We want to offer a small six-axis robot arm for MIG/MAG welding. The buyers are metalwork shops that run their own cells and pay for their own repairs, so a stopped robot costs them twice. One fitter with hand tools should be able to change any motor in two hours with the robot standing in its cell. We'd sell about 200 a year. The arm, without its cabinet, must cost us no more than 10,000 dollars to build. We're a special-machine shop with two fitters for this line and no money for hardened dies or moulds.

It has to carry a 4 kg torch at 1,048 mm reach, measured from the swing axis to the wrist centre. Allow 80 N at the flange for movement. Most of the torch's mass is its breakaway clutch, so the centre of mass stays within 25 mm of the flange face and 30 mm of the flange axis. The wire tip can be 300 mm off the forearm's line, and I want it back in place within 0.15 mm. The robot serves stations on both sides, so give it at least 300 degrees of swing. The three main axes should reach 150 degrees a second, and the three wrist axes 280.

It bolts to existing floor plates, 300 mm square, with four M16 threads on a 230 mm square. The torch side is ISO 9409-1-31.5-4-M5. Our hoist sets the mass limit at 90 kg. The cabinet is already chosen: it gives 230 V servo power and 24 V for brakes. Every axis must hold its place when power goes. Expect spatter, grinding dust and people leaning on covers.

## Design

**What the torch asks of each axis**

The worst case for the shoulder is the arm stretched level. My mass estimates are 6 kg for the upper arm at 0.19 m, 17 kg for the elbow with its drives at 0.38 m, 6 kg for the forearm at 0.7 m, and 6 kg for wrist and torch at 1.0 m. That gives 17.8 kg·m × 9.81 = 175 Nm.

At the wrist, the torch's centre of mass is 95 + 25 = 120 mm ahead of the wrist centre and 30 mm to the side. Its lever is 124 mm, and 4 × 9.81 × 0.124 = 4.9 Nm.

| Axis | Weight asks | Drive, rated / peak | Motor and reduction |
|---|---|---|---|
| 1 swing | none, only inertia | 200 / 550 Nm | 2.4 Nm, 126:1 |
| 2 shoulder | 175 Nm | 245 / 612 Nm | 4.7 Nm, 126:1 |
| 3 elbow | about 55 Nm | 200 / 550 Nm | 2.4 Nm, 126:1 |
| 4 forearm roll | 4.9 Nm | 26 / 55 Nm | 0.64 Nm, 59.7:1 |
| 5 wrist bend | about 5 Nm | 16 / 37 Nm | 0.32 Nm, 100:1 |
| 6 flange roll | 1.2 Nm | 11 / 23 Nm | 0.32 Nm, 50:1 |

The swing turns about 18 kg·m² at full stretch, so 200 Nm accelerates it at 11 rad/s². At the shoulder the reducer sets the rating, since the motor could give 4.7 × 126 × 0.7 = 415 Nm.

**Dividing 1,048 mm**

The shoulder stands 150 mm ahead of the swing axis, the upper arm is 380 mm long, and the wrist lies 510 mm ahead of the elbow and 90 mm above it: 150 + 380 + √(510² + 90²) = 1,048 mm.

| Choice | Taken | Alternative | Why it loses |
|---|---|---|---|
| Shoulder place | 150 mm ahead | on the swing axis | the links grow by 150 mm and the shoulder needs about 205 Nm, which uses up nearly half the margin |
| Upper arm | on one side | a fork | the load's weight tilts the reducer's bearings by only 29 kg × 9.81 × 0.11 m = 31 Nm, though the swing's peak can add up to 550 Nm, still to be set against their moment rating; a fork adds a second bearing and gets in the motors' way |
| Main reducers | one size for three axes | a smaller one at the elbow | saves mass, but the owner must stock a second spare |
| Forearm roll | spur wheel, motor to one side | hollow reducer on the axis | another costly unit; the spur wheel leaves the centre free for leads |
| Moving castings | aluminium | grey iron, same walls | about 15 kg of arm castings becomes 40 kg, and the robot goes over 90 kg |

**Three large joints around one reducer**

A size 25 cycloidal reducer includes its main bearings, so each joint needs only a pilot, a flange seat and screws. Each motor sits behind its reducer on four screws and comes out with its input gear. O-rings and seals close the grease rooms.

The upper arm is a closed box with broad walls of 6 to 9 mm. At its waist the shoulder's peak of 612 Nm over a section modulus of about 30,000 mm³ gives 20 MPa.

The swing runs 170° each way. At 171° a 16 mm pin in a polyurethane ring meets a steel finger at 102 mm radius: 550 / 0.102 = 5.4 kN. The finger is soft and screwed on, so a crash costs the owner a small plate. Shoulder and elbow stop on polyurethane buffers backed by cast keys.

**Keeping the roll's play small at the wire**

A 17-tooth pinion drives a 145-tooth wheel of module 1, after a 7:1 planetary stage. The teeth have 0.1 mm of play in all. At 72.5 mm pitch radius and 300 mm to the wire, that would be 0.1 × 300 / 72.5 = 0.41 mm, far over the target. A thin split wheel is therefore pushed ahead by six springs: 6 × 43 N × 0.06 m = 15 Nm, three times the torch's 4.9 Nm. The planetary stage's 3 arcminutes remain, and make 0.03 mm at the wire.

The motor plate stands on two dowels, so a replacement motor returns to the same 81 mm centres. The pinion's pointed teeth find the sprung wheel as the motor goes in.

The hollow hub runs in two 30 × 55 × 13 angular contact bearings, 39 mm apart. With 80 N at the flange, forearm, wrist and torch make about 62 Nm about the front one: 62 / 0.039 = 1.6 kN on the rear bearing and, with the load's own 0.16 kN, about 1.75 kN on the front one.

**A slim wrist**

Motor 5 lies across the forearm head and drives a size 17 strain wave reducer by a belt 126 mm between centres. Motor 6 sits in the wrist behind a second size 17 unit. The flange is turned stainless steel to the ISO pattern, with a 40 mm pilot and four M5.

**Materials and processes at 200 a year**

Sand patterns are affordable at this volume and need no hardened dies. Casting asks for draft, 3 mm radii and core openings; the joints, pads and covered faces are then milled.

| Pieces | Material | Process |
|---|---|---|
| Pedestal | cast iron | sand cast, faced, drilled |
| Base plate, turntable, upper arm, elbow housing, forearm | A356 | sand cast, milled |
| Wrist body, wrist and cable covers | 6061-T6 | milled |
| Motor plate | S235 | milled |
| Roll hub | 42CrMo4 | turned, hardened track, ground |
| Wheel and split wheel | 42CrMo4 | turned, ground, hobbed last |
| Roll pinion | 16MnCr5 | hobbed, case-hardened, taper ground |
| Input shaft, tool flange | C45, stainless 303 | turned |
| Ring plate, side cover, channel lid | 5052-H32 | laser cut |
| Brackets and guide plate | S355 | laser cut, brackets bent |
| Swing stop, tension plate | S235 | laser cut, zinc plated |
| Buffers | TPU | milled from plate |
| Cable sleeve | acetal | turned |
| Lead drum | PA12 | nylon powder printed |

Motors with brakes and resolvers, reducers, bearings, seals, belt, pulleys and connectors are bought.

**Leads across five moving joints**

One connector at the back of the pedestal takes everything from the cabinet. A board inside the pedestal fuses each brake separately. A 33 mm conduit loops to the turntable and a second climbs the upper arm behind a guide plate. Four leads pass through the roll hub in an 18 mm sleeve. They twist by 179° over about 0.63 m, or 280° per metre, against a rating of 360.

At the wrist bend the leads of motor 6 become flat and coil round a drum. The coil can take up 1.2 turns; the wrist makes 0.75.

The power leads earth each link that carries a motor. The upper arm carries none, and greased bearings alone are a bad earth, which could give a shock to anyone who leans on the arm. A sheathed earth lead therefore runs to it from the turntable, tied along the second conduit, with a toothed terminal under an M5 screw at each end. Before release, the earth path of turntable and upper arm must be proved over their whole travel.

**Building it and changing a motor**

Turntable, swing reducer and base plate are joined on the bench, then set on the pedestal with four M16 bolts. The shoulder drive and upper arm follow. Elbow and forearm are built as bench units; eight screws join the forearm to its hub.

Motors 1 to 4 are outside. Each brake leaves with its motor, so the arm must be propped before motor 2 or 3 comes off. The manual must therefore tell the fitter to lower that joint onto its buffer with the cabinet's brake key, or to strap the arm to a floor stand (not in the model yet) if the brake stays shut. The torch comes off before motor 4 or 5. Motor 5 is behind the side cover and slides on a tension plate; its plugs are reached under the cable cover. Motor 6 comes out forwards once the cable cover, wrist cover, flange and reducer are off, which makes it the slowest change. Slots across five joints take a setting key for zeroing; the roll is levelled on reference plates.

**Check against the brief**

| Target | Verdict |
|---|---|
| 1,048 mm reach | met, 1,048 mm |
| 4 kg torch, 80 N | met on drive torque: by the estimated masses the shoulder then needs 175 + 41 N × 1.02 m = 217 Nm of its 245, and axis 5 needs 80 N × 0.124 m = 9.9 Nm of its 16 |
| 0.15 mm repeatability | to be tested, once the lost motion of all axes is added up: one arcminute at the swing is already 0.3 mm at 1,048 mm |
| 300° swing | met, 340° |
| 150 and 280°/s | to be tested; designed for 170 to 200 and 320 to 500, which asks 4,200 rpm of motor 3 and 5,330 of motor 5. Even 150°/s asks 3,150 rpm of motor 2, rated at 1,200 W / 4.7 Nm = 2,440 rpm, so the maker must confirm the motors' top speeds, or the ratios must fall |
| 300 mm floor plate, M16 on 230 | met, foot 270 mm square |
| ISO flange | met |
| 90 kg | about 70 kg estimated; to be weighed |
| 230 V and 24 V supply | met in voltage by every motor and brake; the drives' 11 A peak is to be confirmed for the cabinet |
| Holds without power | a brake on every motor; holding to be tested, and motor 2's order must ask for over 175 / 126 = 1.4 Nm |
| Motor change in two hours | to be tested, motor 6 first |
| Spatter, dust, leaning | sealed joints and screwed covers; to be tested, after a guard is added for the bare leads behind motor 4 and the open roll sleeve |
| 200 a year, two fitters | not shown; each fitter has about two working days a robot, to be timed on the first build |
| 10,000 dollars | not costed; served by the shared reducer, the spur-geared roll and sand castings |

Trade-offs that I accept, and points still open:
- The elbow stops at 76° down, because the rolled forearm would meet the shoulder motor soon after.
- Axes 4 to 6 have no hard stops; an overrun of axis 4 or 5 would pull on the leads. These two need stops, or a safe limit in the cabinet, before release.
- The second conduit bends tightly in its S at the elbow, to 1.3 × 33 = 43 mm, and to 1.9 × 33 = 63 mm at the shoulder's limits. Both are less than corrugated conduit usually stands in motion. It needs a wider path at both places, and then a life test.
- The grip on the flat leads also needs proving.
- The forearm's root screws need a ball-end key.

design.py (build123d, millimetres) builds the pieces and their assembly, and ends with product, the parts list, where each made piece names the folder of its shop programs. Its other words: bodies: what moves as one, the first standing still; joins: how the copies of a body hold; joints: a tree, each at 0 in the pose drawn; couples: gears, screws, belts and cables; cables: drawn only; order: each copy with the way it comes from, and how far; show: about six seconds of the product at work; stands: false if it is held, hung or bolted down; mounted: what a wall, door or bench holds; yearly: how many are made in a year; spec: the ratings, loads, sizes and flows of such a product; drives: what moves each axis; tools: tool points with their payload; unit: two parts of one bought reducer or screw. Part 1 of 4:

FILE: design.py
"""Six-axis welding robot on a pedestal: 1,048 mm reach to the wrist centre, 4 kg payload."""

import functools
from math import acos, atan2, cos, degrees, hypot, pi, radians, sin, tan
from typing import NamedTuple

from build123d import *


# ---------------------------------------------------------------- ways to name a place

WAYS = {"+X": (1, 0, 0), "-X": (-1, 0, 0), "+Y": (0, 1, 0), "-Y": (0, -1, 0), "+Z": (0, 0, 1), "-Z": (0, 0, -1)}
PLAN, SIDE, END = Plane.XY, Plane.XZ, Plane.YZ  # sketches in (x, y) along z, in (x, z) along -y, in (y, z) along x
CUT = Mode.SUBTRACT


class Holes(NamedTuple):
    """Holes of one size. Each seat lies on the face, with its z pointing out of the metal."""
    seats: list
    d: float
    depth: float
    kind: str = "drill"  # drill, tap or ream
    blind: bool = False
    sink: float = 0  # countersink diameter
    fine: float = 0  # pitch of a fine thread

    @property
    def pitch(self):
        return self.fine or PITCH.get(self.d)


def on(way, level, points=((0, 0),)):
    """Seats on the face that looks along way; the points give the two other coordinates."""
    k = "XYZ".index(way[1])
    return [Plane((*p[:k], level, *p[k:]), x_dir=(0, 1, 0) if k == 0 else (1, 0, 0), z_dir=WAYS[way]) for p in points]


def at(plane, points, z=0, flip=False):
    """Seats at points of a plane, z above it."""
    return [Plane(plane.from_local_coords((*p, z)), x_dir=plane.x_dir, z_dir=plane.z_dir * (-1 if flip else 1)) for p in points]


def polar(r, angle, centre=(0, 0)):
    return (centre[0] + r * cos(radians(angle)), centre[1] + r * sin(radians(angle)))


def spoke(plane, r, angle, z=0):
    """A seat over the plane, r from its z axis, whose x points outward."""
    return Plane(plane.location * Rot(0, 0, angle) * Pos(r, 0, z))


def radial(plane, r, angle, z=0):
    """A seat on a cylinder round the plane's z, which looks outward."""
    seat = spoke(plane, r, angle, z)
    return Plane(seat.origin, x_dir=seat.z_dir, z_dir=seat.x_dir)


def circle_of(count, pcd, start=0, centre=(0, 0)):
    return [polar(pcd / 2, start + 360 * k / count, centre) for k in range(count)]


def grid(us, vs):
    return [(u, v) for u in us for v in vs]


def box(u0, u1, v0, v1, r=0):
    return [(u0, v0, r), (u1, v0, r), (u1, v1, r), (u0, v1, r)]


def wedge(inner, outer, start, end, centre=(0, 0), r=3):
    """An outline between two radii and two angles."""
    return [(*polar(q, a, centre), r) for q, a in ((inner, start), (outer, start), (outer, end), (inner, end))]


def moved(corners, du, dv):
    return [(c[0] + du, c[1] + dv, *c[2:]) for c in corners]


def mirrored(half):
    """An outline from its half at v > 0."""
    return [*half, *[(c[0], -c[1], *c[2:]) for c in reversed(half) if c[1]]]


def fourfold(corner):
    """An outline from one of its four like corners."""
    return [(u * c - v * s, u * s + v * c, r) for c, s in ((1, 0), (0, 1), (-1, 0), (0, -1)) for u, v, r in corner]


# ---------------------------------------------------------------- axes

A1_OFFSET = 150  # axis 1 to axis 2
SHOULDER_Z = 480
ARM_LENGTH = 380  # axis 2 to axis 3
ELBOW_RISE = 90  # axis 3 to axis 4
FOREARM_LENGTH = 510  # axis 3 to the wrist centre
FLANGE_REACH = 95  # wrist centre to the flange's face
DRAFT, CAST_R = 1.2, 3
PLAY = 0.03  # a pilot is this much under its bore
LEAD_IN = 0.5
DOWEL_GRIP, BEARING_GRIP = 0.02, 0.01  # a dowel's hole and a bearing's seat are this much under size
# At zero, a slot in each link of axes 1, 2, 3, 5 and 6 lines up with its mate across the joint, and a straight setting key, 4 x 6, slides into both: this finds the motor's turn, and the resolver the rest.
# The housings' slots run through to the reducers' wells, between two screws. A level on the reference plates does the same for axis 4.
ZERO_WIDTH, ZERO_DEPTH, ZERO_RUN = 4, 3, (-3, 14)

# ---------------------------------------------------------------- screws

PITCH = {3: 0.5, 4: 0.7, 5: 0.8, 6: 1, 8: 1.25, 10: 1.5, 16: 2}
TAP_DRILL = {3: 2.5, 4: 3.3, 5: 4.2, 6: 5, 8: 6.8, 10: 8.5, 16: 14}
CLEAR = {3: 3.4, 4: 4.5, 5: 5.5, 6: 6.6, 8: 9, 10: 11, 16: 17.5}
CAP_HEAD = {3: (5.5, 2.5), 4: (7, 3), 5: (8.5, 4), 6: (10, 5), 8: (13, 6), 10: (16, 8)}  # ISO 4762: head, key
BUTTON_HEAD = {3: (5.7, 1.65, 2), 4: (7.6, 2.2, 2.5), 5: (9.5, 2.75, 3), 6: (10.5, 3.3, 4), 8: (14, 4.4, 5)}  # ISO 7380: head, height, key
RUN_OUT = 2  # pitches of drilled hole under a blind thread
POINT = 0.182  # length of a 140 degree drill point, in diameters


# ---------------------------------------------------------------- servo motors, with brake and resolver

class Frame(NamedTuple):
    square: float
    length: float
    flange: float
    pilot: float
    pcd: float
    screw: int
    shaft: float
    shaft_length: float
    outside: bool = True  # it has angled connectors, and an oil seal in its nose
    gearbox: float = 0  # length of a planetary stage behind its flange


LARGE = Frame(108, 172, 10, 95, 115, 8, 19, 40)
MEDIUM = Frame(84, 150, 8, 80, 100, 6, 19, 40)
SMALL = Frame(40, 95, 6, 30, 46, 4, 8, 14, False)  # a short build to the robot maker's order
GEARED, PLANET_RATIO = MEDIUM._replace(shaft_length=10, gearbox=40), 7  # motor 4: a short motor and its planetary stage in the medium case
FRAMES = [MEDIUM, LARGE, MEDIUM, GEARED, SMALL, SMALL]
# feedback and power connector of motors 1 to 4: across, from the flange, swivel
SOCKETS = [((6, 138, -90), (6, 106, -90)), ((-9, 153, -4), (0, 86, 38)), ((0, 138, -90), (0, 100, -90)), ((-15, 136, 90), (14, 104, 90))]
SMALL_SOCKETS, SMALL_SOCKET, SMALL_SOCKET_RISE, SMALL_SOCKET_FLOOR = (86, 72), 12, 6, 1.5  # those of motors 5 and 6: from the flange, width, height, floor
MOTOR_PILOT, MOTOR_SEAMS, MOTOR_MARK = 5, (0.39, 0.8), 0.6  # the seams of the case and the notch in its side, in lengths from the flange
SOCKET_D, SOCKET_RISE, SOCKET_REACH = 25, 21, 38
MOTOR_SEAL = (30, MOTOR_PILOT)  # diameter and width: it keeps the gears' grease from the winding and the dry brake
KEY_WIDTH, KEY_RISE = 6, 2.5  # DIN 6885 key in a 19 shaft
FLAT = 3  # axis to the flat of an 8 shaft

# leads
LOOM_D, POWER_D, SMALL_POWER_D, FEEDBACK_D, BRAKE_D, PAIR_D, EARTH_D, ARM_EARTH_D, SHEATH_D = 12, 7, 5.5, 5, 6, 2.5, 3.5, 5, 23
FLAT_LEAD_WIDTH, FLAT_LEAD_T, LANE = 7, 1.5, 2.8  # the wrist's round leads lie a lane off their bundle's middle

# ---------------------------------------------------------------- cycloidal reducers of axes 1 to 3; z runs from the housing's face toward the output

RV_FLANGE_D, RV_BODY_D, RV_OUTPUT_D = 133, 113, 94
RV_BACK, RV_SEAT, RV_FRONT, RV_NOSE, RV_OUTPUT = -38, -26, -6, 14, 24
RV_MOTOR = -60
RV_RATIO = 126
RV_SCREWS = circle_of(16, 123, 11.25)
RV_WELL_D, RV_SKIRT_D = 135, 116
RV_GAP, RV_PILOT, RV_WEB = 1, 6, 16
# Grease goes in behind the reducer's case, passes through the gears, and leaves by a room in the hub and its vent. The axis is run warm with the vent open, which leaves a tenth of the room to air.
RV_PORT, VENT_Z, VENT_ROOM_D, VENT_ROOM_END, VENT_SUNK = -35, 30.5, 20, 35.5, 0.5
CORD, GROOVE_DEPTH, GROOVE_WIDTH = 2, 1.5, 2.7
THIN_CORD, THIN_DEPTH, THIN_WIDTH = 1.5, 1.15, 2.1
RV_RINGS = {"case": -29.5, "output": RV_OUTPUT - GROOVE_DEPTH + CORD / 2, "motor": 2.5}  # O-rings
FACE_RING = 36  # bore of the ring in the carrier's face, inside its screws
HUB_RECESS_D, HUB_SCREW_R, HUB_PAIR = 92, 31, 20
HUB_SEAT = RV_OUTPUT + RV_WEB
HUB_SCREWS = [polar(HUB_SCREW_R, a + s * HUB_PAIR) for a in (270, 30, 150) for s in (-1, 1)]
PAIR_WASHER_D, PAIR_WASHER_T = 22, 1.5
CARRIER_HOLES = Holes(at(PLAN, HUB_SCREWS, RV_OUTPUT), 10, 21, "tap", True)


def case_holes(joint):
    return Holes(at(joint, RV_SCREWS, RV_SEAT), 5, 11.5, "tap", True)


def motor_holes(joint, frame):
    return Holes(at(joint, circle_of(4, frame.pcd, 45), RV_MOTOR, flip=True), frame.screw, 14, "tap", True)


def hub_holes(joint):
    return Holes(at(joint, HUB_SCREWS, HUB_SEAT), CLEAR[10], RV_WEB)


def port_holes(seats, reach, passage=4):
    """A grease port: a thread for the plug and a passage behind it."""
    return [Holes(seats, 8, 10.5, "tap", True, fine=1), Holes(seats, passage, reach)]


def barrel_fill(joint, barrel_d, angle):
    """A fill port on a boss of a barrel, between the case's screws."""
    r = barrel_d / 2 + 2
    return port_holes([radial(joint, r, angle, RV_PORT)], r - RV_BODY_D / 2 + 2)


def hub_vent(joint, r, angle):
    """A vent port in a hub's rim, between the pairs of its screws."""
    return port_holes([radial(joint, r, angle, VENT_Z)], r - VENT_ROOM_D / 2 + 2, 6)


# ---------------------------------------------------------------- pedestal; origin on the floor

BOLT_SQUARE = 230
BOLTS = grid((-BOLT_SQUARE / 2, BOLT_SQUARE / 2), (-BOLT_SQUARE / 2, BOLT_SQUARE / 2))
DOWELS, FLOOR_DOWELS = [(-88, -123), (-88, 123)], [(-88, -123), (88, 123)]
PLATE_HALF, LOBE_HALF = 125, 135
LOBED = fourfold([(PLATE_HALF, 64, 15), (LOBE_HALF, 80, 15), (LOBE_HALF, LOBE_HALF, 20), (80, LOBE_HALF, 15), (64, PLATE_HALF, 15)])
LOBE = [(LOBE_HALF - 0.5, 76, 7), (LOBE_HALF - 0.5, LOBE_HALF - 0.5, 19.5), (76, LOBE_HALF - 0.5, 7), (76, 114, 8), (114, 76, 8)]
RELIEF = fourfold([(110, 62, 10), (62, 110, 10)])
FOOT_T, FOOT_BOSS_Z, FOOT_RELIEF = 19, 24, 9
PEDESTAL_H, TOP_T, TOP_LOBE_T, TOP_RELIEF = 268, 15, 26, 5
COLUMN = mirrored([(25, 94, 55), (-123, 94, 42)])
COLUMN_ROOM = mirrored([(18, 87, 48), (-116, 87, 35)])
GUSSET_Y = (80, 90)
FOOT_GUSSET = [(-20, FOOT_T - 2), (56, FOOT_T - 2), (0, 54), (-20, 54)]
TOP_GUSSET = [(-20, PEDESTAL_H - TOP_T + 2), (-20, 196), (0, 196), (74, PEDESTAL_H - TOP_T + 2)]
FRONT_PAD_X, FRONT_PAD, FRONT_WINDOW = -132, box(-57, 57, 117, 220, 4), box(-41, 41, 134, 203, 10)
REAR_PAD_X, REAR_PAD = 28, box(-68, 68, 54, 226, 8)
REAR_WINDOW = [(v, u, r) for u, v, r in mirrored([(216, 50, 5), (158, 50, 8), (146, 58, 8), (94, 58, 8), (82, 50, 8), (62, 50, 5)])]
FRONT_SCREWS, REAR_SCREWS = grid((-50, 50), (128, 209)), grid((-60, 60), (64, 216))
EARTH_Z, LUG_T, LUG_LENGTH, LUG_BARREL_Z = 125, 1, 20, 2.8
PEDESTAL_HOLES = {
    "floor": Holes(on("-Z", 0, BOLTS), 18, FOOT_BOSS_Z),
    "floor dowels": Holes(on("-Z", 0, FLOOR_DOWELS), 8, FOOT_BOSS_Z, "ream"),
    "bolts": Holes(on("+Z", PEDESTAL_H, BOLTS), 16, TOP_LOBE_T, "tap"),
    "dowels": Holes(on("+Z", PEDESTAL_H, DOWELS), 8 - DOWEL_GRIP, TOP_LOBE_T, "ream"),
    "front": Holes(on("-X", FRONT_PAD_X, FRONT_SCREWS), 5, 10, "tap", True),
    "rear": Holes(on("+X", REAR_PAD_X, REAR_SCREWS), 5, 9.5, "tap", True),
    "outer earth": Holes(on("+Z", FOOT_T, [(116, -40)]), 6, 10, "tap", True),
    "earth": Holes(on("+X", COLUMN_ROOM[1][0], [(0, EARTH_Z)]), 5, 10.5, "tap", True)}
FRONT_COVER_T, FRONT_COVER_HALF, FRONT_COVER_Z, FRONT_COVER_LIP, FRONT_COVER_ANGLE = 2, 57, (114, 223), 16, 30
CONNECTOR_PLATE_T = 2
CONNECTOR_Z, GLAND_Z, BOARD_Z = 120, 190, 81
CONNECTOR_CUTOUT, CONNECTOR_SCREWS = box(-41, 41, -17.5, 17.5, 3), grid((-51.5, 51.5), (-16, 16))  # size 16 B bulkhead housing
GLAND_HOLE = 32.5
BOARD, BOARD_T, BOARD_SCREWS, BOARD_LIFT = box(-47, 47, -17, 21, 2), 1.6, grid((-42.5, 42.5), (-12.5, 12.5)), 8
BOARD_INLET, BOARD_OUTLETS = (-2, -11), [(12.5 * (k - 2.5), 15.5) for k in range(6)]  # a plug for each brake
STANDOFF_D = 4.2

# ---------------------------------------------------------------- base plate; origin in its underside

BASE_EDGE, BASE_CROWN, BASE_LOBE_T, BASE_HUB_D = 17, 25, 28, 148
TURNTABLE_Z = 334
BASE_JOINT = Plane((0, 0, TURNTABLE_Z - PEDESTAL_H), x_dir=(-1, 0, 0), z_dir=(0, 0, -1))
BASE_PAD = box(-32, 32, -121, -105, 2)
BASE_RIB_TOP, BASE_RIB_FLANK = 27, 8  # a broad rib runs from the hub to each lobe
BASE_RIBS = [fourfold([(92 + spread, 0, 30), (116 + spread, 80, 0), (80, 116 + spread, 0)]) for spread in (BASE_RIB_FLANK, 0)]
BASE_BOSS_SEAT, BASE_BOSS, BASE_BOSS_TOP = spoke(PLAN, 88, 297), box(-16, 16, -9, 9, 8), 35
# The swing's stop: a hardened pin, deep in the turntable and in a polyurethane ring, meets the finger of a screwed-on steel stop at 171 degrees.
# The finger bears the drive's peak, 5.4 kN. At full speed it bends at 8 kN, which spares the reducer and both castings; it is changed from above, and the ring from below, on the standing robot.
STOP_R, STOP_PIN_D, STOP_PIN_LENGTH, STOP_SOCKET = 102, 16, 60, 42
STOP_RING = (STOP_PIN_D - 0.5, 22, 16)  # bore, diameter, length: it is stretched over the pin
STOP_WIDTH, STOP_FINGER, STOP_HEIGHT, STOP_FOOT, STOP_FOOT_T, STOP_FLOOR = 25, 10, 40, 68, 10, 20
STOP = [(v, u, r) for u, v, r in mirrored([(STOP_HEIGHT, STOP_FINGER / 2, 2), (STOP_FOOT_T, STOP_FINGER / 2, 3), (STOP_FOOT_T, STOP_FOOT / 2, 1), (0, STOP_FOOT / 2, 1)])]
STOP_SCREWS = grid((STOP_R,), (-22, 22))
STOP_PAD, STOP_SEAT = box(76, 119, -45, 45, 6), box(83, 135, -STOP_FOOT / 2 - 0.3, STOP_FOOT / 2 + 0.3, 5.5)  # the seat's walls take the blow
STOP_HOLES = Holes(on("+Y", STOP_FOOT_T, [(y, STOP_WIDTH / 2) for _, y in STOP_SCREWS]), CLEAR[8], STOP_FOOT_T)
BASE_VENT = hub_vent(BASE_JOINT, BASE_HUB_D / 2 + 1, 90)
BASE_ZERO = spoke(PLAN, BASE_HUB_D / 2, 90, BASE_JOINT.origin.Z - RV_GAP)
BASE_HOLES = {
    "bolts": Holes(on("+Z", BASE_LOBE_T, BOLTS), CLEAR[16], BASE_LOBE_T),
    "dowels": Holes(on("+Z", BASE_LOBE_T, DOWELS), 8.02, BASE_LOBE_T, "ream"),
    "spare dowels": Holes(on("+Z", BASE_LOBE_T, [(88, -123), (123, -88)]), 8, BASE_LOBE_T),
    "stop": Holes(on("-Z", 0, STOP_SCREWS), 8, STOP_FLOOR, "tap"),
    "pad": Holes(on("+Z", BASE_LOBE_T, grid((-25, -15, 15, 25), (-113,))), 4, 8, "tap", True),
    "hub": hub_holes(BASE_JOINT)}
WASHER_D, WASHER_T, DOWEL_SUNK = 36, 4, 16
DOWEL_SLOT, DOWEL_SLOT_DEPTH = box(DOWELS[1][0] - 4.02, DOWELS[1][0] + 4.02, DOWELS[1][1] - 5, DOWELS[1][1] + 5, 4.02), 15  # the second dowel only clocks the plate

# ---------------------------------------------------------------- turntable; origin on axis 1 in its underside

SHOULDER = (-A1_OFFSET, SHOULDER_Z - TURNTABLE_Z)
SHOULDER_FACE = 101
SWING_JOINT = Plane((0, 0, 0), x_dir=(-1, 0, 0), z_dir=(0, 0, -1))
SHOULDER_JOINT = at(SIDE, [SHOULDER], SHOULDER_FACE)[0]
BARREL_D, CHEEK_FACE, CHEEK_BACK, TURNTABLE_REAR = 160, 93, 81, 76
BARREL_TAPER, BAND, BAND_FACE = 68, box(-72, TURNTABLE_REAR - 1, 0, 25), 95
DECK_Z, DECK_FAR = -RV_MOTOR - 4, 77
DECK_CLIP = (0, 69)
SLOPE_TOP, SLOPE_FOOT = polar(BARREL_D / 2 - 1, 225, SHOULDER), (-116, 0)
CHEEK = [SLOPE_FOOT, (TURNTABLE_REAR - 1, 0), (TURNTABLE_REAR - 1, 71, 12), (-130, 198), SHOULDER, SLOPE_TOP]
SADDLE = [SLOPE_FOOT, (-62, 0), (-62, DECK_Z), (-96, SHOULDER[1]), SHOULDER, (-170, 100), (-170, 54)]
DECK_SIDE = [SLOPE_FOOT, (90, 0), (90, DECK_Z), (-104, DECK_Z, 10), (-139, 23, 4)]
DECK_PLAN = [(-150, -CHEEK_BACK), (TURNTABLE_REAR - 1, -CHEEK_BACK), (TURNTABLE_REAR - 1, DECK_FAR, 74), (-56, DECK_FAR, 55), (-92, 20, 20), (-150, 20)]
SADDLE_POCKET, SADDLE_POCKET_Z = box(-106, -76, -80, -22, 8), 42
MOTOR_BOSS_RIM, BRACKET_PAD = 2, box(-90, -40, 26, 54, 4)
GAUGE_HALF, GAUGE_WIDTH, GAUGE_T, GAUGE_PITCH = 45, 24, 2, 70  # the bright reference plates
TURNTABLE_PAD_Y, TURNTABLE_PAD_Z = -83, 235
TURNTABLE_EYE, EYE_BOSS_D = (-179, -52, 218), 21  # the ring turns clear of the reference pad
# The shoulder's stops: a lug of the arm meets a polyurethane buffer at 162 degrees forward, and another at 77.5 back. Each buffer straddles a cast key that takes the blow; its screw only holds it on.
BUFFER_R, BUFFER_ANGLES, BUFFER_T, BUFFER_KEY = 122, (284.5, 340), 13, box(-44, -14, -12, 12, 3.5)  # outlines about the screw, with u outward
BUFFER_SEATS = [spoke(SHOULDER_JOINT, BUFFER_R, angle, CHEEK_FACE - SHOULDER_FACE) for angle in BUFFER_ANGLES]
SHOULDER_BUFFER = mirrored([(19, 0, 14), (8, 22, 10), (-12, 30.5, 4), (-39, 23, 2), (-39, BUFFER_KEY[2][1], 1), BUFFER_KEY[2]])
BUFFER_SLEEVE_BORE, BUFFER_SLEEVE_D = 8.4, 14  # the screw clamps this steel sleeve, and the buffer is bonded to it
TURNTABLE_HOLES = {
    "swing case": case_holes(SWING_JOINT),
    "swing motor": motor_holes(SWING_JOINT, MEDIUM),
    "shoulder case": case_holes(SHOULDER_JOINT),
    "shoulder motor": motor_holes(SHOULDER_JOINT, LARGE),
    "gauge": Holes(on("+Z", TURNTABLE_PAD_Z, grid((SHOULDER[0] - GAUGE_PITCH / 2, SHOULDER[0] + GAUGE_PITCH / 2), (TURNTABLE_PAD_Y,))), 6, 10, "tap", True),
    "eye": Holes(on("+Z", TURNTABLE_EYE[2], [TURNTABLE_EYE[:2]]), 8, 15, "tap", True),
    "stop": Holes(on("-Z", 0, [(-STOP_R, 0)]), STOP_PIN_D - DOWEL_GRIP, STOP_SOCKET, "ream", True),
    "buffer": Holes(BUFFER_SEATS, 8, 17, "tap", True),
    "clip": Holes(on("+Z", DECK_Z, [DECK_CLIP]), 4, 9, "tap", True),
    "spare": Holes(on("-Y", -BAND_FACE, [(50, 8), (63, 8)]), 4, 8, "tap", True),
    "earth": Holes(on("-Y", -CHEEK_FACE, [(22, 36)]), 5, 10.5, "tap", True),
    "bracket": Holes(on("+X", TURNTABLE_REAR, [(-84, 38), (-56, 38)]), 6, 12, "tap", True)}
PLUG_X = 5
SWING_FILL = port_holes(on("-Y", -CHEEK_FACE, [(PLUG_X, -RV_PORT)]), CHEEK_FACE - RV_BODY_D / 2 + 2)
SHOULDER_FILL = barrel_fill(SHOULDER_JOINT, BARREL_D, 0)
DRAIN = Holes(on("-Y", -BAND_FACE, [(PLUG_X, 14)]), 12, 14.5, "tap", True, fine=1.5)
TURNTABLE_PORTS = [*SWING_FILL, *SHOULDER_FILL, DRAIN, Holes(DRAIN.seats, 6, 30)]  # the drain opens the well, where a leak of the case's ring would gather
SHOULDER_ZERO_ANGLE = 45
SWING_ZERO, SHOULDER_ZERO = spoke(SWING_JOINT, RV_WELL_D / 2, 90), spoke(SHOULDER_JOINT, RV_WELL_D / 2, SHOULDER_ZERO_ANGLE)

# the conduit bracket, in the turntable's coordinates
BRACKET_T, BRACKET_R, BRACKET_TOP, BRACKET_FOOT, BRACKET_FLANGE = 3, 3, 82, 26, (-112, -38)
BRACKET_EDGE = TURNTABLE_REAR + BRACKET_T + BRACKET_R  # where the bend begins
BRACKET_HOLDERS = [((150, 6), 8), ((60, -149), 214)]  # place, and the way that the conduit leaves
BRACKET = [(BRACKET_EDGE, BRACKET_FLANGE[1]), (BRACKET_EDGE, BRACKET_FLANGE[0]), (BRACKET_EDGE + 3, BRACKET_FLANGE[0]), (BRACKET_EDGE + 3, BRACKET_FLANGE[0] - 4),
           (74, BRACKET_FLANGE[0] - 4), (31, -144, 4), (51, -179, 4), (115, -137, 30), (115, -29, 3), (165, -20, 5), (163, 28, 5), (115, 21, 3), (115, 48, 5),
           (TURNTABLE_REAR, 48, 5), (TURNTABLE_REAR, BRACKET_FLANGE[1] + 4), (BRACKET_EDGE + 3, BRACKET_FLANGE[1] + 4), (BRACKET_EDGE + 3, BRACKET_FLANGE[1])]
BRACKET_TIES = [*grid((96, 109), (-102, -82, -44)), (108, -7)]
CLIP_T, CLIP_WIDTH, CLIP_TAB, SMALL_CLIP, LARGE_CLIP = 1, 12, 6, 13, SHEATH_D
HOLDER_D, HOLDER_WIDTH, HOLDER_RISE, HOLDER_PEGS, PEG_HOLE, HOLDER_WASHER_T, CONDUIT_D = 52, 24, 28, 14, 4.5, 1.6, 33

# ---------------------------------------------------------------- upper arm; origin on axis 2 in the robot's middle plane; depths run along -y

ELBOW_FACE = 74
LOWER_HUB = SIDE.offset(SHOULDER_FACE)
UPPER_HUB = Plane((0, -ELBOW_FACE, ARM_LENGTH), x_dir=(-1, 0, 0), z_dir=(0, -1, 0))
ARM_HUB_R, ARM_SKIRT_R, ARM_WAIST, ARM_PARTING, ARM_CHAMFER = 68, 66.5, 41, 116, 7
ARM_LOWER_FACE, ARM_UPPER_FACE = -163, -144
ARM_SIDE = [(-107, -80), (-107, 50, 200), (-114, 110, 300), (-114, 230, 250), (-96, 325, 200), (-96, 460), (ARM_UPPER_FACE, 460), (ARM_UPPER_FACE, 315, 400), (ARM_LOWER_FACE, 88, 400), (ARM_LOWER_FACE, -80)]
ARM_WALL, CHANNEL_DEPTH = 6, 3
ARM_ROOM = [(u, v, r) for v, u, r in mirrored([(305, 41, 8), (190, 31, 200), (75, 41, 8)])]
CHANNEL = [(u, v, r) for v, u, r in mirrored([(308, 25, 8), (190, 17, 200), (74, 25, 8)])]
ARM_WINDOWS, ARM_WINDOW, ARM_VENT_D = (140, 245), box(-12, 12, -18, 18, 8), 24  # core holes through both walls
ARM_PAD_Y, ARM_PAD_Z = -104, ARM_LENGTH + 71
ARM_PAD = box(-GAUGE_HALF - 0.5, GAUGE_HALF + 0.5, ARM_LENGTH + 30, ARM_PAD_Z + 2.5)  # as cast
LOWER_LUG, UPPER_LUG = (7, 17), (12, 24)  # degrees from the arm's middle line to a lug's back and to its striking face
ARM_LUGS = [(wedge(inner, outer, way + side * angles[0], way + side * angles[1], (0, z)), tip)  # outline, depth of the tip
            for z, way, angles, inner, outer, tip in ((0, 90, LOWER_LUG, 86, 116, 97), (ARM_LENGTH, 270, UPPER_LUG, 85, 114, 74)) for side in (-1, 1)]
ARM_VENTS = [hub_vent(LOWER_HUB, ARM_HUB_R, 330), hub_vent(UPPER_HUB, ARM_HUB_R, 210)]
ARM_ZEROS = [spoke(on("+Y", hub.origin.Y - RV_GAP, [(0, hub.origin.Z)])[0], ARM_SKIRT_R, -angle) for hub, angle in ((LOWER_HUB, SHOULDER_ZERO_ANGLE), (UPPER_HUB, 0))]
ARM_TAB = box(32, 45, ARM_LENGTH + 42, ARM_LENGTH + 66, 2)
GUIDE_TILT, SPACER_D, SPACER_LENGTH, GUIDE_T = 5.6, 12, 25, 3
GUIDE_PLANE = Plane((0, -166, 196), x_dir=(1, 0, 0), z_dir=(0, -cos(radians(GUIDE_TILT)), sin(radians(GUIDE_TILT))))  # the four bosses' faces
GUIDE_SCREWS = grid((-32, 32), (-92, 92))
ARM_HOLES = {
    "lower hub": hub_holes(LOWER_HUB),
    "upper hub": hub_holes(UPPER_HUB),
    "gauge": Holes(on("+Z", ARM_PAD_Z, grid((-GAUGE_PITCH / 2, GAUGE_PITCH / 2), (ARM_PAD_Y,))), 6, 10, "tap", True),
    "fixture": Holes(on("-Y", ARM_LOWER_FACE, [*grid((0,), (82, 108)), *grid((-10, 10), (294,))]), CLEAR[6], 65),
    "earth": Holes(on("-Y", ARM_LOWER_FACE, [(51, 18)]), 5, 10.5, "tap", True),
    "guide": Holes(at(GUIDE_PLANE, GUIDE_SCREWS), 5, 10, "tap", True)}
GUIDE = [(-40, -97, 4), (-14, -104, 2), (-12, -122, 3), (-5, -122, 3), (-3, -108, 2), (16, -108, 2), (18, -118, 3), (26, -118, 3), (28, -101, 2), (41, -97, 4), (26, -20, 120), (26, 30, 120),
         (41, 97, 5), (22, 103, 2), (24, 118, 3), (-2, 122, 8), (-18, 100, 12), (-41, 98, 5), (-26, 30, 120), (-26, -20, 120)]
GUIDE_TIES = [(-14, 88), (12, 88), (-14, -84), (12, -84)]

# ---------------------------------------------------------------- elbow housing; origin on axis 3 in the middle plane

ELBOW_JOINT = SIDE.offset(ELBOW_FACE)
ROLL = (0, ELBOW_RISE)  # axis 4, in (y, z)
ROLL_AXIS = at(END, [ROLL])[0]
DRUM_D, DRUM_FRONT, DRUM_BACK, DRUM_FLAT = 190, -145, -84, 35
CHAMBER_D, CHAMBER_FLOOR, EAR_BACK = 153, -123.5, -119
EAR = [(20, 45), (121, 45, 6), (121, 160, 6), (20, 162)]
ELBOW_BARREL_D, ELBOW_SIDE, ELBOW_SWEEP_R = 150, 68, 118
ELBOW_BARREL_BACK, ELBOW_INNER, ELBOW_WEB = 26, 30, 12
ELBOW_BLOCK = [(0, -73), (-56, -74, 20), (-89, -56, 20), (-108, 10), (-108, 66), (-50, 52), (-10, 30)]
ELBOW_RIB = [(-58, -72, 2), (-89, -56, 20), (-108, 10), (-96, 10), (-80, -48, 12), (-54, -62, 2)]
ELBOW_GUSSET = [(-90, 45), (-20, 45), (-20, 60), (-38, 78, 30), (-84, 142), (-90, 142)]
ELBOW_POCKETS = [[(-50, 134, 6), (27, 131, 6), (27, 167, 6), (-30, 167, 10)], [(-8, 14, 6), (27, 18, 6), (27, 52, 6), (-8, 48, 6)],
                 [(-56, 66, 6), (-37, 66, 6), (-37, 122, 6), (-56, 122, 6)], [(-88, 86, 5), (-70, 86, 5), (-70, 136, 4), (-80, 122, 5)]]
ELBOW_PAD, ELBOW_PAD_Z = [(-141, -37), (-81, -37), (-81, DRUM_FLAT), (-141, DRUM_FLAT)], 187
ELBOW_LEDGE = [(-40, 30, 2), (47, 30, 2), (47, 71, 12), (-40, 71, 2)]
ELBOW_LUG, HOSE_PAD, ELBOW_LUG_Y = box(-144, -122, 138, 160, 2), box(-144.5, -112, 72, 92, 4), -95
EYE_ANGLE = 60
ELBOW_EYE = Plane((0, -39, 0), x_dir=(0, 1, 0), z_dir=(cos(radians(EYE_ANGLE)), 0, sin(radians(EYE_ANGLE)))).offset(ELBOW_BARREL_D / 2 + 4)
ELBOW_GAUGE_X, ELBOW_GAUGE_Y = 79, -55
# The elbow's stop: the arm's upper lugs meet a polyurethane buffer at 77 degrees down and 206 up. It sits on a cast key that takes the blow, under a washer.
ELBOW_BUFFER_SEAT, ELBOW_BUFFER_T, ELBOW_KEY = spoke(SIDE, 100, 154.5, ELBOW_SIDE), 20, box(-9, 9, -11, 11, 5)
ELBOW_BUFFER, BUFFER_WASHER = mirrored([(16, 10, 20), (12, 29, 5), (-18, 21.2, 4)]), (8.4, 24, 2)
ELBOW_ZERO = spoke(ELBOW_JOINT, RV_WELL_D / 2, 0)
# Both wheels are of steel sold quenched and tempered, 32 HRC, and are hobbed last, so no quench moves their teeth; their flanks bear 950 MPa, and see 800 at the rated torque.
# The small pinion is case-hardened, and its taper is ground true to its flanks.
MODULE, PINION_TEETH, WHEEL_TEETH, SHIFT, BACKLASH = 1, 17, 145, 0.3, 0.05
PINION_ANGLE = 9
PINION = polar(MODULE * (PINION_TEETH + WHEEL_TEETH) / 2, PINION_ANGLE, ROLL)
# A tooth of the pinion stands in the wheel's gap; the sprung split wheel is ahead by the backlash, and presses it on the wheel's flank.
PINION_PHASE = PINION_ANGLE + 180 + (PINION_ANGLE * WHEEL_TEETH / 360 % 1 - 0.5) * 360 / PINION_TEETH - degrees(2 * BACKLASH / (MODULE * PINION_TEETH))
SPLIT_LEAD = degrees(4 * BACKLASH / (MODULE * WHEEL_TEETH))
PINION_POCKET_D = 21
ROLL_BORE, ROLL_OD, ROLL_WIDTH = 30, 55, 13  # 7006 angular contact bearings
ROLL_BEARINGS = (-124, -85)
ROLL_BOSS_D, ROLL_BOSS_BACK, ROLL_SHOULDER_D = 68, ROLL_BEARINGS[1] + ROLL_WIDTH, 49
RING_T, RING_HOLE_D, GASKET_T = 3, 95, 0.5
RING_SCREWS, SEAL_SCREWS = circle_of(8, 179, 22.5), circle_of(6, 122, 30)
MOTOR_PLATE_T, MOTOR_PLATE_HOLE, PLATE_RING = 8, 22, 24  # an O-ring of this bore seals the plate round the pinion's room
MOTOR_PLATE, MOTOR_PLATE_SCREWS = box(-43, 42, -56, 56, 5), grid((6, 28), (-49, 49))
MOTOR_PLATE_DOWELS, PLATE_DOWEL_SUNK = [(-17, 43), (-6, -51)], 9  # reamed with the bearings' seats, they hold the gears' centre distance
HOSE_SCREWS = [(-137, 82), (-120, 82)]
ELBOW_HOLES = {
    "case": case_holes(ELBOW_JOINT),
    "motor": motor_holes(ELBOW_JOINT, MEDIUM),
    "ring": Holes(on("-X", DRUM_FRONT, [(u, ELBOW_RISE + v) for u, v in RING_SCREWS]), 4, 9, "tap", True),
    "motor plate": Holes(on("+X", EAR_BACK, moved(MOTOR_PLATE_SCREWS, *PINION)), 5, 9.5, "tap", True),
    "dowels": Holes(on("-X", DRUM_FRONT, moved(MOTOR_PLATE_DOWELS, *PINION)), 5 - DOWEL_GRIP, EAR_BACK - DRUM_FRONT, "ream"),
    "gauge": Holes(on("+X", ELBOW_GAUGE_X, grid((ELBOW_GAUGE_Y,), (-GAUGE_PITCH / 2, GAUGE_PITCH / 2))), 6, 10, "tap", True),
    "clip": Holes(on("-Z", EAR[0][1], [(-136, 91)]), 4, 9, "tap", True),
    "pad": Holes(on("+Z", ELBOW_PAD_Z, grid((-128, -90), (-28.5, 28.5))), 5, 9, "tap", True),
    "hose": Holes(on("-Y", ELBOW_LUG_Y, HOSE_SCREWS), 4, 10, "tap", True),
    "buffer": Holes([ELBOW_BUFFER_SEAT.offset(ELBOW_BUFFER_T)], 8, 16, "tap", True),
    "eye": Holes([ELBOW_EYE], 6, 10.5, "tap", True)}
ELBOW_FILL = barrel_fill(ELBOW_JOINT, ELBOW_BARREL_D, 270)
CHAMBER_PORT_X = -133  # the roll gears are filled at the pinion, and vent at the chamber's foot
CHAMBER_PORTS = [port_holes(on("+Y", EAR[1][0], [(CHAMBER_PORT_X, PINION[1])]), EAR[1][0] - PINION[0] - PINION_POCKET_D / 2 + 2),
                 port_holes([radial(ROLL_AXIS, DRUM_D / 2, 270, CHAMBER_PORT_X)], (DRUM_D - CHAMBER_D) / 2 + 2)]
ELBOW_PORTS = [*ELBOW_FILL, *CHAMBER_PORTS[0], *CHAMBER_PORTS[1]]

# the roll drive, along x in the elbow's coordinates; the hub and the gears count z from the forearm's root face
ROOT_FACE, ROOT_T, ROOT_D, ROOT_BORE, ROOT_PILOT_D, ROOT_PILOT = -139, 8, 92, 47, 88, 6
ROOT_SCREWS, ROOT_DOWEL, ROOT_RING_T, ROOT_RING_BORE = circle_of(8, 77), polar(32, 11.25), 1, 66
ROLL_HUB_FLANGE, ROLL_HUB_SHOULDER_D, ROLL_HUB_BACK, ROLL_HUB_BORE = 8, 35, -63, 22
TRACK_D, TRACK, TRACK_LEAD = 95, (-5.6, 0.8), (1.5, 2.6)  # the seal's hardened track on the hub's collar, and its 30 degree lead-in
TRACK_ROOT_R = 0.5  # in both corners where the hardened collar leaves the flange
WHEEL_SEAT_D, WHEEL_BORE, WHEEL_RIM, SPLIT_RIM = 92, 58, (5, 15), (0.9, 4.9)
WHEEL_SCREWS, WHEEL_SCREW_SEAT = circle_of(8, 77, 22.5), 10.5
# Six springs of 43 N lie between the wheel and the split wheel: 15 Nm, over three times what the payload's weight asks. The pockets take them at their free length.
# With the wheel screwed down, a pin spanner winds the split wheel by 4 degrees; a pin, driven in last, keeps it wound until the pinion is in.
SPRING_COUNT, SPRING_R, SPRING_D, SPRING_WIRE, SPRING_COILS, SPRING_FREE, SPRING_FITTED = 6, 60, 5, 0.9, 9, 18, 14
SPRING_SEATS = [spoke(PLAN, SPRING_R, 360 * k / SPRING_COUNT, WHEEL_RIM[0]) for k in range(SPRING_COUNT)]
SPRING_POCKET_DEPTH, SPRING_ROOM = SPRING_D / 2 + 0.1, SPRING_FREE - SPRING_FITTED + 1
WHEEL_POCKET = box(-4.2, 4.2, -SPRING_FITTED / 2, SPRING_FITTED / 2 + SPRING_ROOM, 1.7)
SPLIT_POCKET = moved(WHEEL_POCKET, 0, -SPRING_ROOM - radians(SPLIT_LEAD) * SPRING_R)
WHEEL_PIN, WHEEL_PIN_D, WHEEL_PIN_PLAY = polar(SPRING_R, 180 / SPRING_COUNT), 4, 0.6
ROLL_NUT_D, ROLL_NUT_T, ROLL_NUT_PITCH = 45, 9, 1.5  # KMK 6
SEAL_OD, SEAL_T, CARRIER_D, CARRIER_PILOT, CARRIER_PLAY = 110, 6, 132, 3.5, 0.2
# The pinion's screw draws its 1:10 taper into the shaft of motor 4 with 4.4 kN: it holds 17 Nm, against a peak of 6.5. The shank's end stays off the floor, and its tang only clocks it.
PINION_RIM, PINION_LEAD, PINION_SHANK, PINION_TAPER, PINION_GRIP, PINION_FLAT, PINION_TANG = (-1, 15.5), (1, 1.8), 12, 1 / 10, 14, 4.5, 4
# A V runs out along each gap at the pinion's nose and points its teeth, by 0.5 a flank: they wind the split wheel off its pin, 0.26, as the motor is pushed home.
POINTING_R, POINTING_SLOPE, POINTING_ANGLE = 5.6, 0.75, 60  # where the V begins, the fall of its keel, and the cutter's angle
PINION_THREAD = Holes(on("+Z", GEARED.shaft_length - PINION_GRIP - 1), 4, 9, "tap", True)  # in the motor's shaft
SLEEVE_BORE, SLEEVE_MOUTH, SLEEVE_COLLAR, SLEEVE_SLIT, SLEEVE_FINGER = 18, 1.5, (28, 4), 4, 18
ROLL_HUB_HOLES = {
    "root": Holes(on("-Z", 0, ROOT_SCREWS), 5, ROLL_HUB_FLANGE, "tap"),
    "wheel": Holes(on("-Z", 0, WHEEL_SCREWS), 4, ROLL_HUB_FLANGE, "tap"),
    "dowel": Holes(on("-Z", 0, [ROOT_DOWEL]), 5 - DOWEL_GRIP, ROLL_HUB_FLANGE, "ream")}
WHEEL_HOLES = Holes(on("+Z", WHEEL_RIM[1], WHEEL_SCREWS), CLEAR[4], WHEEL_RIM[1] - ROLL_HUB_FLANGE)
WHEEL_COUNTERBORES = WHEEL_HOLES._replace(d=8, depth=WHEEL_RIM[1] - WHEEL_SCREW_SEAT)
WHEEL_PIN_HOLE = Holes(on("-Z", WHEEL_RIM[0], [WHEEL_PIN]), WHEEL_PIN_D, WHEEL_RIM[1] - WHEEL_RIM[0])
SPLIT_PIN_HOLE = Holes(on("+Z", SPLIT_RIM[1], [WHEEL_PIN]), WHEEL_PIN_D + WHEEL_PIN_PLAY, SPLIT_RIM[1] - SPLIT_RIM[0])
SPLIT_SPANNER_HOLES = SPLIT_PIN_HOLE._replace(seats=on("+Z", SPLIT_RIM[1], circle_of(2, 2 * SPRING_R, 90)), d=5)
SEAL_HOLES = Holes(on("-Z", 0, SEAL_SCREWS), 4, SEAL_T, "tap")
MOTOR_PLATE_HOLES = {
    "motor": Holes(on("+Z", MOTOR_PLATE_T, circle_of(4, MEDIUM.pcd, 45)), MEDIUM.screw, MOTOR_PLATE_T, "tap"),
    "screws": Holes(on("+Z", MOTOR_PLATE_T, MOTOR_PLATE_SCREWS), CLEAR[5], MOTOR_PLATE_T),
    "dowels": Holes(on("+Z", MOTOR_PLATE_T, MOTOR_PLATE_DOWELS), 5.02, MOTOR_PLATE_T, "ream")}

# the hose bracket, in the elbow's (x, z)
HOSE_T, HOSE_R, SHELF_TOP, SHELF_X, SHELF_Y = 4, 4, 74, (-198, -156), -68
SHELF_EDGE = SHELF_TOP - HOSE_T - HOSE_R
HOSE_RELIEF, HOSE_NECK = (SHELF_X[1], SHELF_X[1] + 6, SHELF_EDGE - 4), 18  # the bend's round relief, and the metal under it
HOSE = [(SHELF_X[0], SHELF_EDGE), (SHELF_X[0], 56, 3), (-160, HOSE_RELIEF[2] - HOSE_NECK, 15), (-143, HOSE_RELIEF[2] - HOSE_NECK, 15), (-124, 67, 6), (-109, 67, 2), (-109, 143, 4), (-82, 147), (-80, 150), (-78, 148), (-44, 155), (-42, 158), (-40, 156), (-30, 159, 1.5), (-30, 192, 1.5),
        (-40, 191), (-42, 188), (-44, 190), (-78, 186), (-80, 183), (-82, 185), (-131, 180, 1.5), (-131, 112, 12), (HOSE_RELIEF[1], 93, 6),
        (*HOSE_RELIEF[1:], 3), (HOSE_RELIEF[0], HOSE_RELIEF[2], 3), (SHELF_X[1], SHELF_EDGE)]
SHELF_HOLDER = (-177, -82)
SHELF_HOLES = [Holes(on("+Z", SHELF_TOP, points), d, HOSE_T) for d, points in ((CLEAR[8], [SHELF_HOLDER]), (PEG_HOLE, circle_of(2, 2 * HOLDER_PEGS, 0, SHELF_HOLDER)))]

# ---------------------------------------------------------------- strain wave units of axes 5 and 6; z runs from the case's back toward the output

SW_D, SW_CASE, SW_LENGTH, SW_OUTPUT_D = 62, 22, 27.5, 48
SW_SCREWS, SW_OUTPUT_SCREWS = circle_of(8, 56, 22.5), circle_of(8, 34, 22.5)
BEND_RATIO, TWIST_RATIO = 100, 50
SMALL_BEARING, INPUT_SEAL = (8, 16, 5), (8, 12, 3)  # a 688 with C3 clearance, and a shaft seal
# The first bearing locates the input shaft, shut in between the reducer and the wrist. The second slides in an H6 seat, where a wave washer preloads it.
INPUT_SEAT_D, INPUT_WASHER = SMALL_BEARING[1] + 0.01, (12.4, 15.8, 0.5)  # the washer's bore, diameter and fitted height
BEND_CASE_RING, BEND_OUTPUT_RING = 45, 20  # bores of the O-rings under the case and under the output
BEND_OUTPUT_HOLES = Holes(at(PLAN, SW_OUTPUT_SCREWS, SW_LENGTH), 4, 7.5, "tap")

# ---------------------------------------------------------------- forearm; origin in the wrist centre

HEAD_HALF, HEAD_NEAR, HEAD_FAR, HEAD_FRONT, HEAD_BACK, CHEEK_INNER, CHEEK_TIP = 43, -71, 54, 94, 247, -41, -43
FOREARM_ROOT = FOREARM_LENGTH + ROOT_FACE
ROOT_STEP_D, ROOT_STEP, HEAD_ROUND = 64, 3, 2.5
NECK_PANEL, NECK_PANEL_DEPTH = mirrored([(208, 33, 6), (255, 21, 60), (300, 13, 10)]), 1.2
# x, near side, far side, half height, corner radius
NECK_ROWS = [(165, -76, 50, 45, 4), (195, -71, 50, 45, 8), (225, -56, 48, 44, 13), (255, -42, 42, 40, 18), (285, -34, 34, 33.5, 26), (315, -31.3, 31.2, 31.2, 29.5), (345, -31, 31, 31, 30), (366, -31, 31, 31, 30)]
NECK_ROOM_ROWS = [(195, -43, 40, 34, 10), (225, -41, 38, 33.5, 11), (255, -34, 33, 31, 15), (285, -27, 26, 26.5, 21), (315, -23.5, 23.5, 23.5, 22), (345, -22, 22, 22, 21)]
FORK_PLAN = [(CHEEK_TIP - 1, HEAD_NEAR - 3), (185, HEAD_NEAR - 3), (185, 22), (HEAD_BACK, 22), (HEAD_BACK, HEAD_FAR + 3), (HEAD_FRONT - 1, HEAD_FAR + 3), (HEAD_FRONT - 1, CHEEK_INNER + 1, 8), (CHEEK_TIP - 1, CHEEK_INNER + 1)]
FORK_SIDE = mirrored([(400, 50), (300, 50), (300, 37), (216, HEAD_HALF), (-25, HEAD_HALF), (-48, 20)])
BAY, BAY_HALF, BAY_MOUTH = box(102, 200, -46, 43), 36, box(106, 208, -27, 27, 10)

BAY_CLIP, BAY_BOSS, BAY_BOSS_Y = (188, 20), box(180, 196, 13, BAY_HALF + 2, 3), (4, 20)
BELT_FLOOR, BEND_SEAT, INPUT_SEAT = -62, -54, 4.5
BELT_POCKET = mirrored([(157, 33, 6), (-15, 33, 10), (-30, 15, 10)])
BELT_SPAN, PULLEY_TEETH, BELT_PITCH, BELT_WIDTH, BELT_T = 126, 24, 3, 6, 1.3  # belt 324-3M
PULLEY_D, PULLEY_WIDTH, PULLEY_GRIP = 22.2, 8, 5.5  # its bore has a flat, and a floor that a screw draws onto the shaft's end
TENSION_T, TENSION_SLOT = 4, 2
TENSION_PLATE, TENSION_SCREWS = box(-24, 24, -32, 32, 6), grid((-14, 14), (-27, 27))
TENSION_POCKET, MOTOR_WINDOW = box(BELT_SPAN - 28, 157, -33, 33, 6), box(BELT_SPAN - 23, BELT_SPAN + 30, -21.5, 21.5, 5)
BEND_JOINT = Plane((0, BEND_SEAT, 0), x_dir=(1, 0, 0), z_dir=(0, 1, 0))
SIDE_COVER, SIDE_COVER_T = mirrored([(173, 25), (156, 42), (-25, 42), (-42, 25)]), 3
SIDE_SCREWS = [*grid((27, 76, 125), (-37.5, 37.5)), *grid((-35, 165), (-24, 24))]
CABLE_COVER, CABLE_COVER_T = mirrored([(241, 34, 3), (206, HEAD_HALF, 3), (-22, HEAD_HALF, 3), (-34, 33, 9), (-64, 33, 3), (-75, 22, 3)]), 12
# The leads of motor 6 cross axis 5 flat, as a clock spring: a throat in the cable cover grips them, and they coil loosely round a drum that the wrist turns.
# The coil can take up 1.2 turns, where the wrist makes 0.75, and never bends under eight thicknesses
CABLE_CHANNEL, CABLE_CHANNEL_DEPTH = box(66, 208, -27, 27, 9), FLAT_LEAD_WIDTH + 3
COIL_ROOM_R, COIL_DRUM_R, COIL_TURNS, COIL_PACK, COIL_TILT = 38, 17, 3, 2 * FLAT_LEAD_T, -35
COIL_PLANE, THROAT = spoke(SIDE, 0, COIL_TILT), (36, 60)  # in this plane the leads leave the room along x
COIL_MOUTH = [(0, COIL_ROOM_R, 2.5), (0, 20.5, 2.5), (THROAT[0], COIL_ROOM_R - COIL_PACK, 20), (THROAT[1], COIL_ROOM_R - COIL_PACK), (THROAT[1], COIL_ROOM_R)]
LEAD_PLUG_X, LEAD_PLUG_Z, LEAD_PLUG_T = (80, 102), -7, 8  # a plug joins the flat leads to the round ones
LEAD_PLUG, LEAD_PLUG_SCREWS = moved(box(*LEAD_PLUG_X, -17, 17, 1.5), 0, LEAD_PLUG_Z), moved(grid((86,), (-13, 13)), 0, LEAD_PLUG_Z)
LID_T, LID_END, LID_HOLE_D = 1.5, 102, 31.5  # a lid shuts the channel where it stands out from the head
LID, LID_SCREWS = mirrored([(LID_END, HEAD_HALF), *CABLE_COVER[2:6]]), [*grid((35, 84), (-35, 35)), *grid((-38,), (-26, 26)), *grid((-66,), (-14, 14))]
LID_HOLES = Holes(on("-Y", HEAD_FAR + LID_T, LID_SCREWS), 3, 5.5, "tap", True)
BEND_ZERO_R = 40
FOREARM_ZERO = spoke(on("+Y", CHEEK_INNER + 1)[0], BEND_ZERO_R, 90)
CABLE_SCREWS, SUNK_CABLE_SCREWS = grid((219, 234), (-27, 27)), grid((108,), (-35, 35))
FOREARM_PAD_X, FOREARM_PAD_Z = 170, 50
FOREARM_HOLES = {
    "side": Holes(on("-Y", HEAD_NEAR, SIDE_SCREWS), 4, 9.5, "tap", True),
    "tension": Holes(on("-Y", BEND_SEAT, [(BELT_SPAN + u, v) for u, v in TENSION_SCREWS]), 4, 10, "tap", True),
    "case": Holes(at(BEND_JOINT, SW_SCREWS), 3, BEND_SEAT - BELT_FLOOR, "tap"),
    "cable cover": Holes(on("+Y", HEAD_FAR, CABLE_SCREWS + SUNK_CABLE_SCREWS), 4, 9.5, "tap", True),
    "gauge": Holes(on("+Z", FOREARM_PAD_Z, grid((FOREARM_PAD_X - GAUGE_PITCH / 2, FOREARM_PAD_X + GAUGE_PITCH / 2), (0,))), 6, 10, "tap", True),
    "clip": Holes(on("+Y", BAY_BOSS_Y[1], [BAY_CLIP]), 4, 8.5, "tap", True),
    "dowel": Holes(on("+X", FOREARM_ROOT, [ROOT_DOWEL]), 5.02, 4.5, "ream", True),
    "root": Holes(on("+X", FOREARM_ROOT, ROOT_SCREWS), CLEAR[5], ROOT_T)}
# the input shaft counts z from the reducer's output face toward the belt
INPUT_LENGTH, INPUT_COLLAR_D, INPUT_COLLAR, INPUT_CLEAR_D, INPUT_RELIEF = SW_LENGTH + SMALL.shaft_length, 10, (SMALL_BEARING[2], 8), 13, 1.5
INPUT_SECOND = SW_LENGTH + INPUT_SEAT - INPUT_WASHER[2] - SMALL_BEARING[2]  # where the second bearing begins
INPUT_KEY, INPUT_KEY_FLOOR, INPUT_KEY_HEIGHT = box(-1, 1, 11.5, 21.5, 1), 2.8, 2  # DIN 6885 A 2 x 2 x 10
INPUT_TRACK = (INPUT_SECOND + SMALL_BEARING[2], 34.8)  # hardened for the seal
INPUT_THREAD = Holes(on("+Z", INPUT_LENGTH), 3, 6.5, "tap", True)

# ---------------------------------------------------------------- wrist; origin in the wrist centre

WRIST_HALF, WRIST_FRONT, WRIST_BACK, WRIST_TOP, WRIST_BOTTOM, WRIST_BEVEL = 37, -64, 58, 53, -39, 14
WRIST_SIDE = [(WRIST_FRONT, WRIST_BOTTOM), (WRIST_BACK, WRIST_BOTTOM), (WRIST_BACK, WRIST_TOP), (-37, WRIST_TOP, 12), (WRIST_FRONT, 37)]
FLANGE_D, FLANGE_T, FLANGE_BOSS_D, FLANGE_BOSS, FLANGE_BORE, FLANGE_BORE_DEPTH = 72, 8, 40, 10, 20, 12  # ISO 9409-1-31.5-4-M5
FLANGE_BACK = -FLANGE_REACH + FLANGE_BOSS + FLANGE_T
COLLAR_FRONT = FLANGE_BACK + 1
TWIST_JOINT = Plane((FLANGE_BACK + SW_LENGTH, 0, 0), x_dir=(0, -1, 0), z_dir=(-1, 0, 0))
ADAPTER_T = 7
ADAPTER_SEAT = FLANGE_BACK + SW_LENGTH + ADAPTER_T
WRIST_WALL, WRIST_POCKET_D, WRIST_POCKET_FLOOR = -21, 66, -28.5
WRIST_BAY, TUNNEL_END = box(-30, 54, -26, 26, 8.5), -21
WRIST_TUNNEL = mirrored([(30, 7.5, 5.5), (21, 7.5), (21, 21, 5.5), (-21, 21, 5.5)])  # with a notch for the motor's sockets
WRIST_COVER_T, WRIST_COVER_BEVEL, WRIST_COVER_POCKET = 11, 2.5, 4
# The cover's hollow neck reaches through the lid, where a V-ring seals it, and is keyed to the drum. The drum lies captive behind the lid, and comes off with the cable cover.
WRIST_NECK_D, WRIST_NECK_END = 30, HEAD_FAR + LID_T + 0.5
SPIGOT_R, SPIGOT_FLAT, SPIGOT_LENGTH, SPIGOT_PLAY, COIL_DRUM_BORE = 12, 10, 9, 0.25, 16
COIL_DRUM_T = HEAD_FAR + CABLE_CHANNEL_DEPTH - 0.6 - WRIST_NECK_END
COIL_DRUM_SLOT = [(COIL_DRUM_R, 0), (COIL_DRUM_R, 11.5, 11.5), (-1.5, 11.5, 4.5), (-1.5, 0), (-1.5 - COIL_PACK, 0), (-1.5 - COIL_PACK, 11.5 + COIL_PACK, 7.5), (5.5, 11.5 + COIL_PACK), (5.5, 20), (20, 20), (20, 0)]  # it grips the flat leads
WRIST_ZERO = spoke(SIDE, BEND_ZERO_R, 270, WRIST_HALF)
TWIST_ZERO_R, TWIST_ZERO_ANGLE = FLANGE_D / 2 + 1.5, 240
COLLAR_ZERO, FLANGE_ZERO = spoke(TWIST_JOINT, TWIST_ZERO_R, TWIST_ZERO_ANGLE, SW_LENGTH - 1), spoke(on("-Z", 0)[0], TWIST_ZERO_R, -TWIST_ZERO_ANGLE)
WRIST_COVER_SCREWS = [(-32, -32.5), (50, -32.5), (50, 37), (40, 46), (-32, 45), (-41, 37)]
WRIST_HOLES = {
    "output": Holes(at(BEND_JOINT, SW_OUTPUT_SCREWS, WRIST_WALL - BEND_SEAT), CLEAR[4], WRIST_WALL - BEND_SEAT - SW_LENGTH, sink=9.2),
    "case": Holes(at(TWIST_JOINT, SW_SCREWS, -ADAPTER_T), 3, 7, "tap", True),
    "cover": Holes(on("+Y", WRIST_HALF, WRIST_COVER_SCREWS), 4, 10.5, "tap", True),
    "plugs": Holes(on("-Y", -WRIST_HALF, [(-56, -23), (-56, 28)]), 5, 6.5, "tap", True)}  # spare threads: the wrist's reducers are sealed, and greased for life
WRIST_COVER_HOLES = Holes(on("+Y", WRIST_HALF + WRIST_COVER_T, WRIST_COVER_SCREWS), CLEAR[4], WRIST_COVER_T)
CABLE_COVER_HOLES = Holes(on("+Y", HEAD_FAR + CABLE_COVER_T, CABLE_SCREWS + SUNK_CABLE_SCREWS), CLEAR[4], CABLE_COVER_T)
CABLE_COVER_SINKS = Holes(on("+Y", HEAD_FAR + CABLE_COVER_T, SUNK_CABLE_SCREWS), 8, 4.2)
FLANGE_SCREWS, FLANGE_DOWELS = circle_of(3, 12, 90), circle_of(2, 31.5, 90)
FLANGE_HOLES = {
    "tool": Holes(on("+Z", FLANGE_T + FLANGE_BOSS, circle_of(4, 31.5, 45)), 5, 9, "tap", True),
    "tool's pin": Holes(on("+Z", FLANGE_T + FLANGE_BOSS, FLANGE_DOWELS[:1]), 5, 6, "ream", True),
    "mark": Holes(on("+Z", FLANGE_T + FLANGE_BOSS, FLANGE_DOWELS[1:]), 3, 4, blind=True),  # too small for the tool's pin, so a tool fits one way only
    "sensor": Holes(on("+Z", FLANGE_T, circle_of(6, 56, 30)), 6, FLANGE_T, "tap"),
    "screws": Holes(on("+Z", FLANGE_T + FLANGE_BOSS - FLANGE_BORE_DEPTH, FLANGE_SCREWS), CLEAR[4], FLANGE_T + FLANGE_BOSS - FLANGE_BORE_DEPTH)}
FLANGE_DOWEL_HOLES = Holes(on("-Z", 0, FLANGE_DOWELS[:1]), 5 - DOWEL_GRIP, 5.5, "ream", True)
FLANGE_SLOT_LENGTH, FLANGE_SLOT_WIDTH = 6, 5.02  # the second dowel sits in the reducer, and clocks the flange by a slot that points at the first
FLANGE_SLOT = moved(box(-FLANGE_SLOT_WIDTH / 2, FLANGE_SLOT_WIDTH / 2, -FLANGE_SLOT_LENGTH / 2, FLANGE_SLOT_LENGTH / 2, FLANGE_SLOT_WIDTH / 2), *FLANGE_DOWELS[1])
TWIST_OUTPUT_HOLES = Holes(at(PLAN, FLANGE_SCREWS, SW_LENGTH), 4, 7.5, "tap")
ADAPTER_HOLES = [Holes(at(PLAN, SW_SCREWS, ADAPTER_T), CLEAR[3], ADAPTER_T), Holes(at(PLAN, circle_of(4, SMALL.pcd, 45), ADAPTER_T), CLEAR[4], ADAPTER_T, sink=9.2)]
SMALL_MOTOR_HOLES = Holes(at(PLAN, circle_of(4, SMALL.pcd, 45)), 4, 7, "tap")
WRIST_FLAT, WRIST_FLAT_DEPTH = box(-62.5, -50, -14, 8, 3.5), 2
SCALE_R, SCALE_WIDTH, SCALE_SPAN, SCALE_T, SCALE_STEP = 52, 8, 38, 0.5, 5
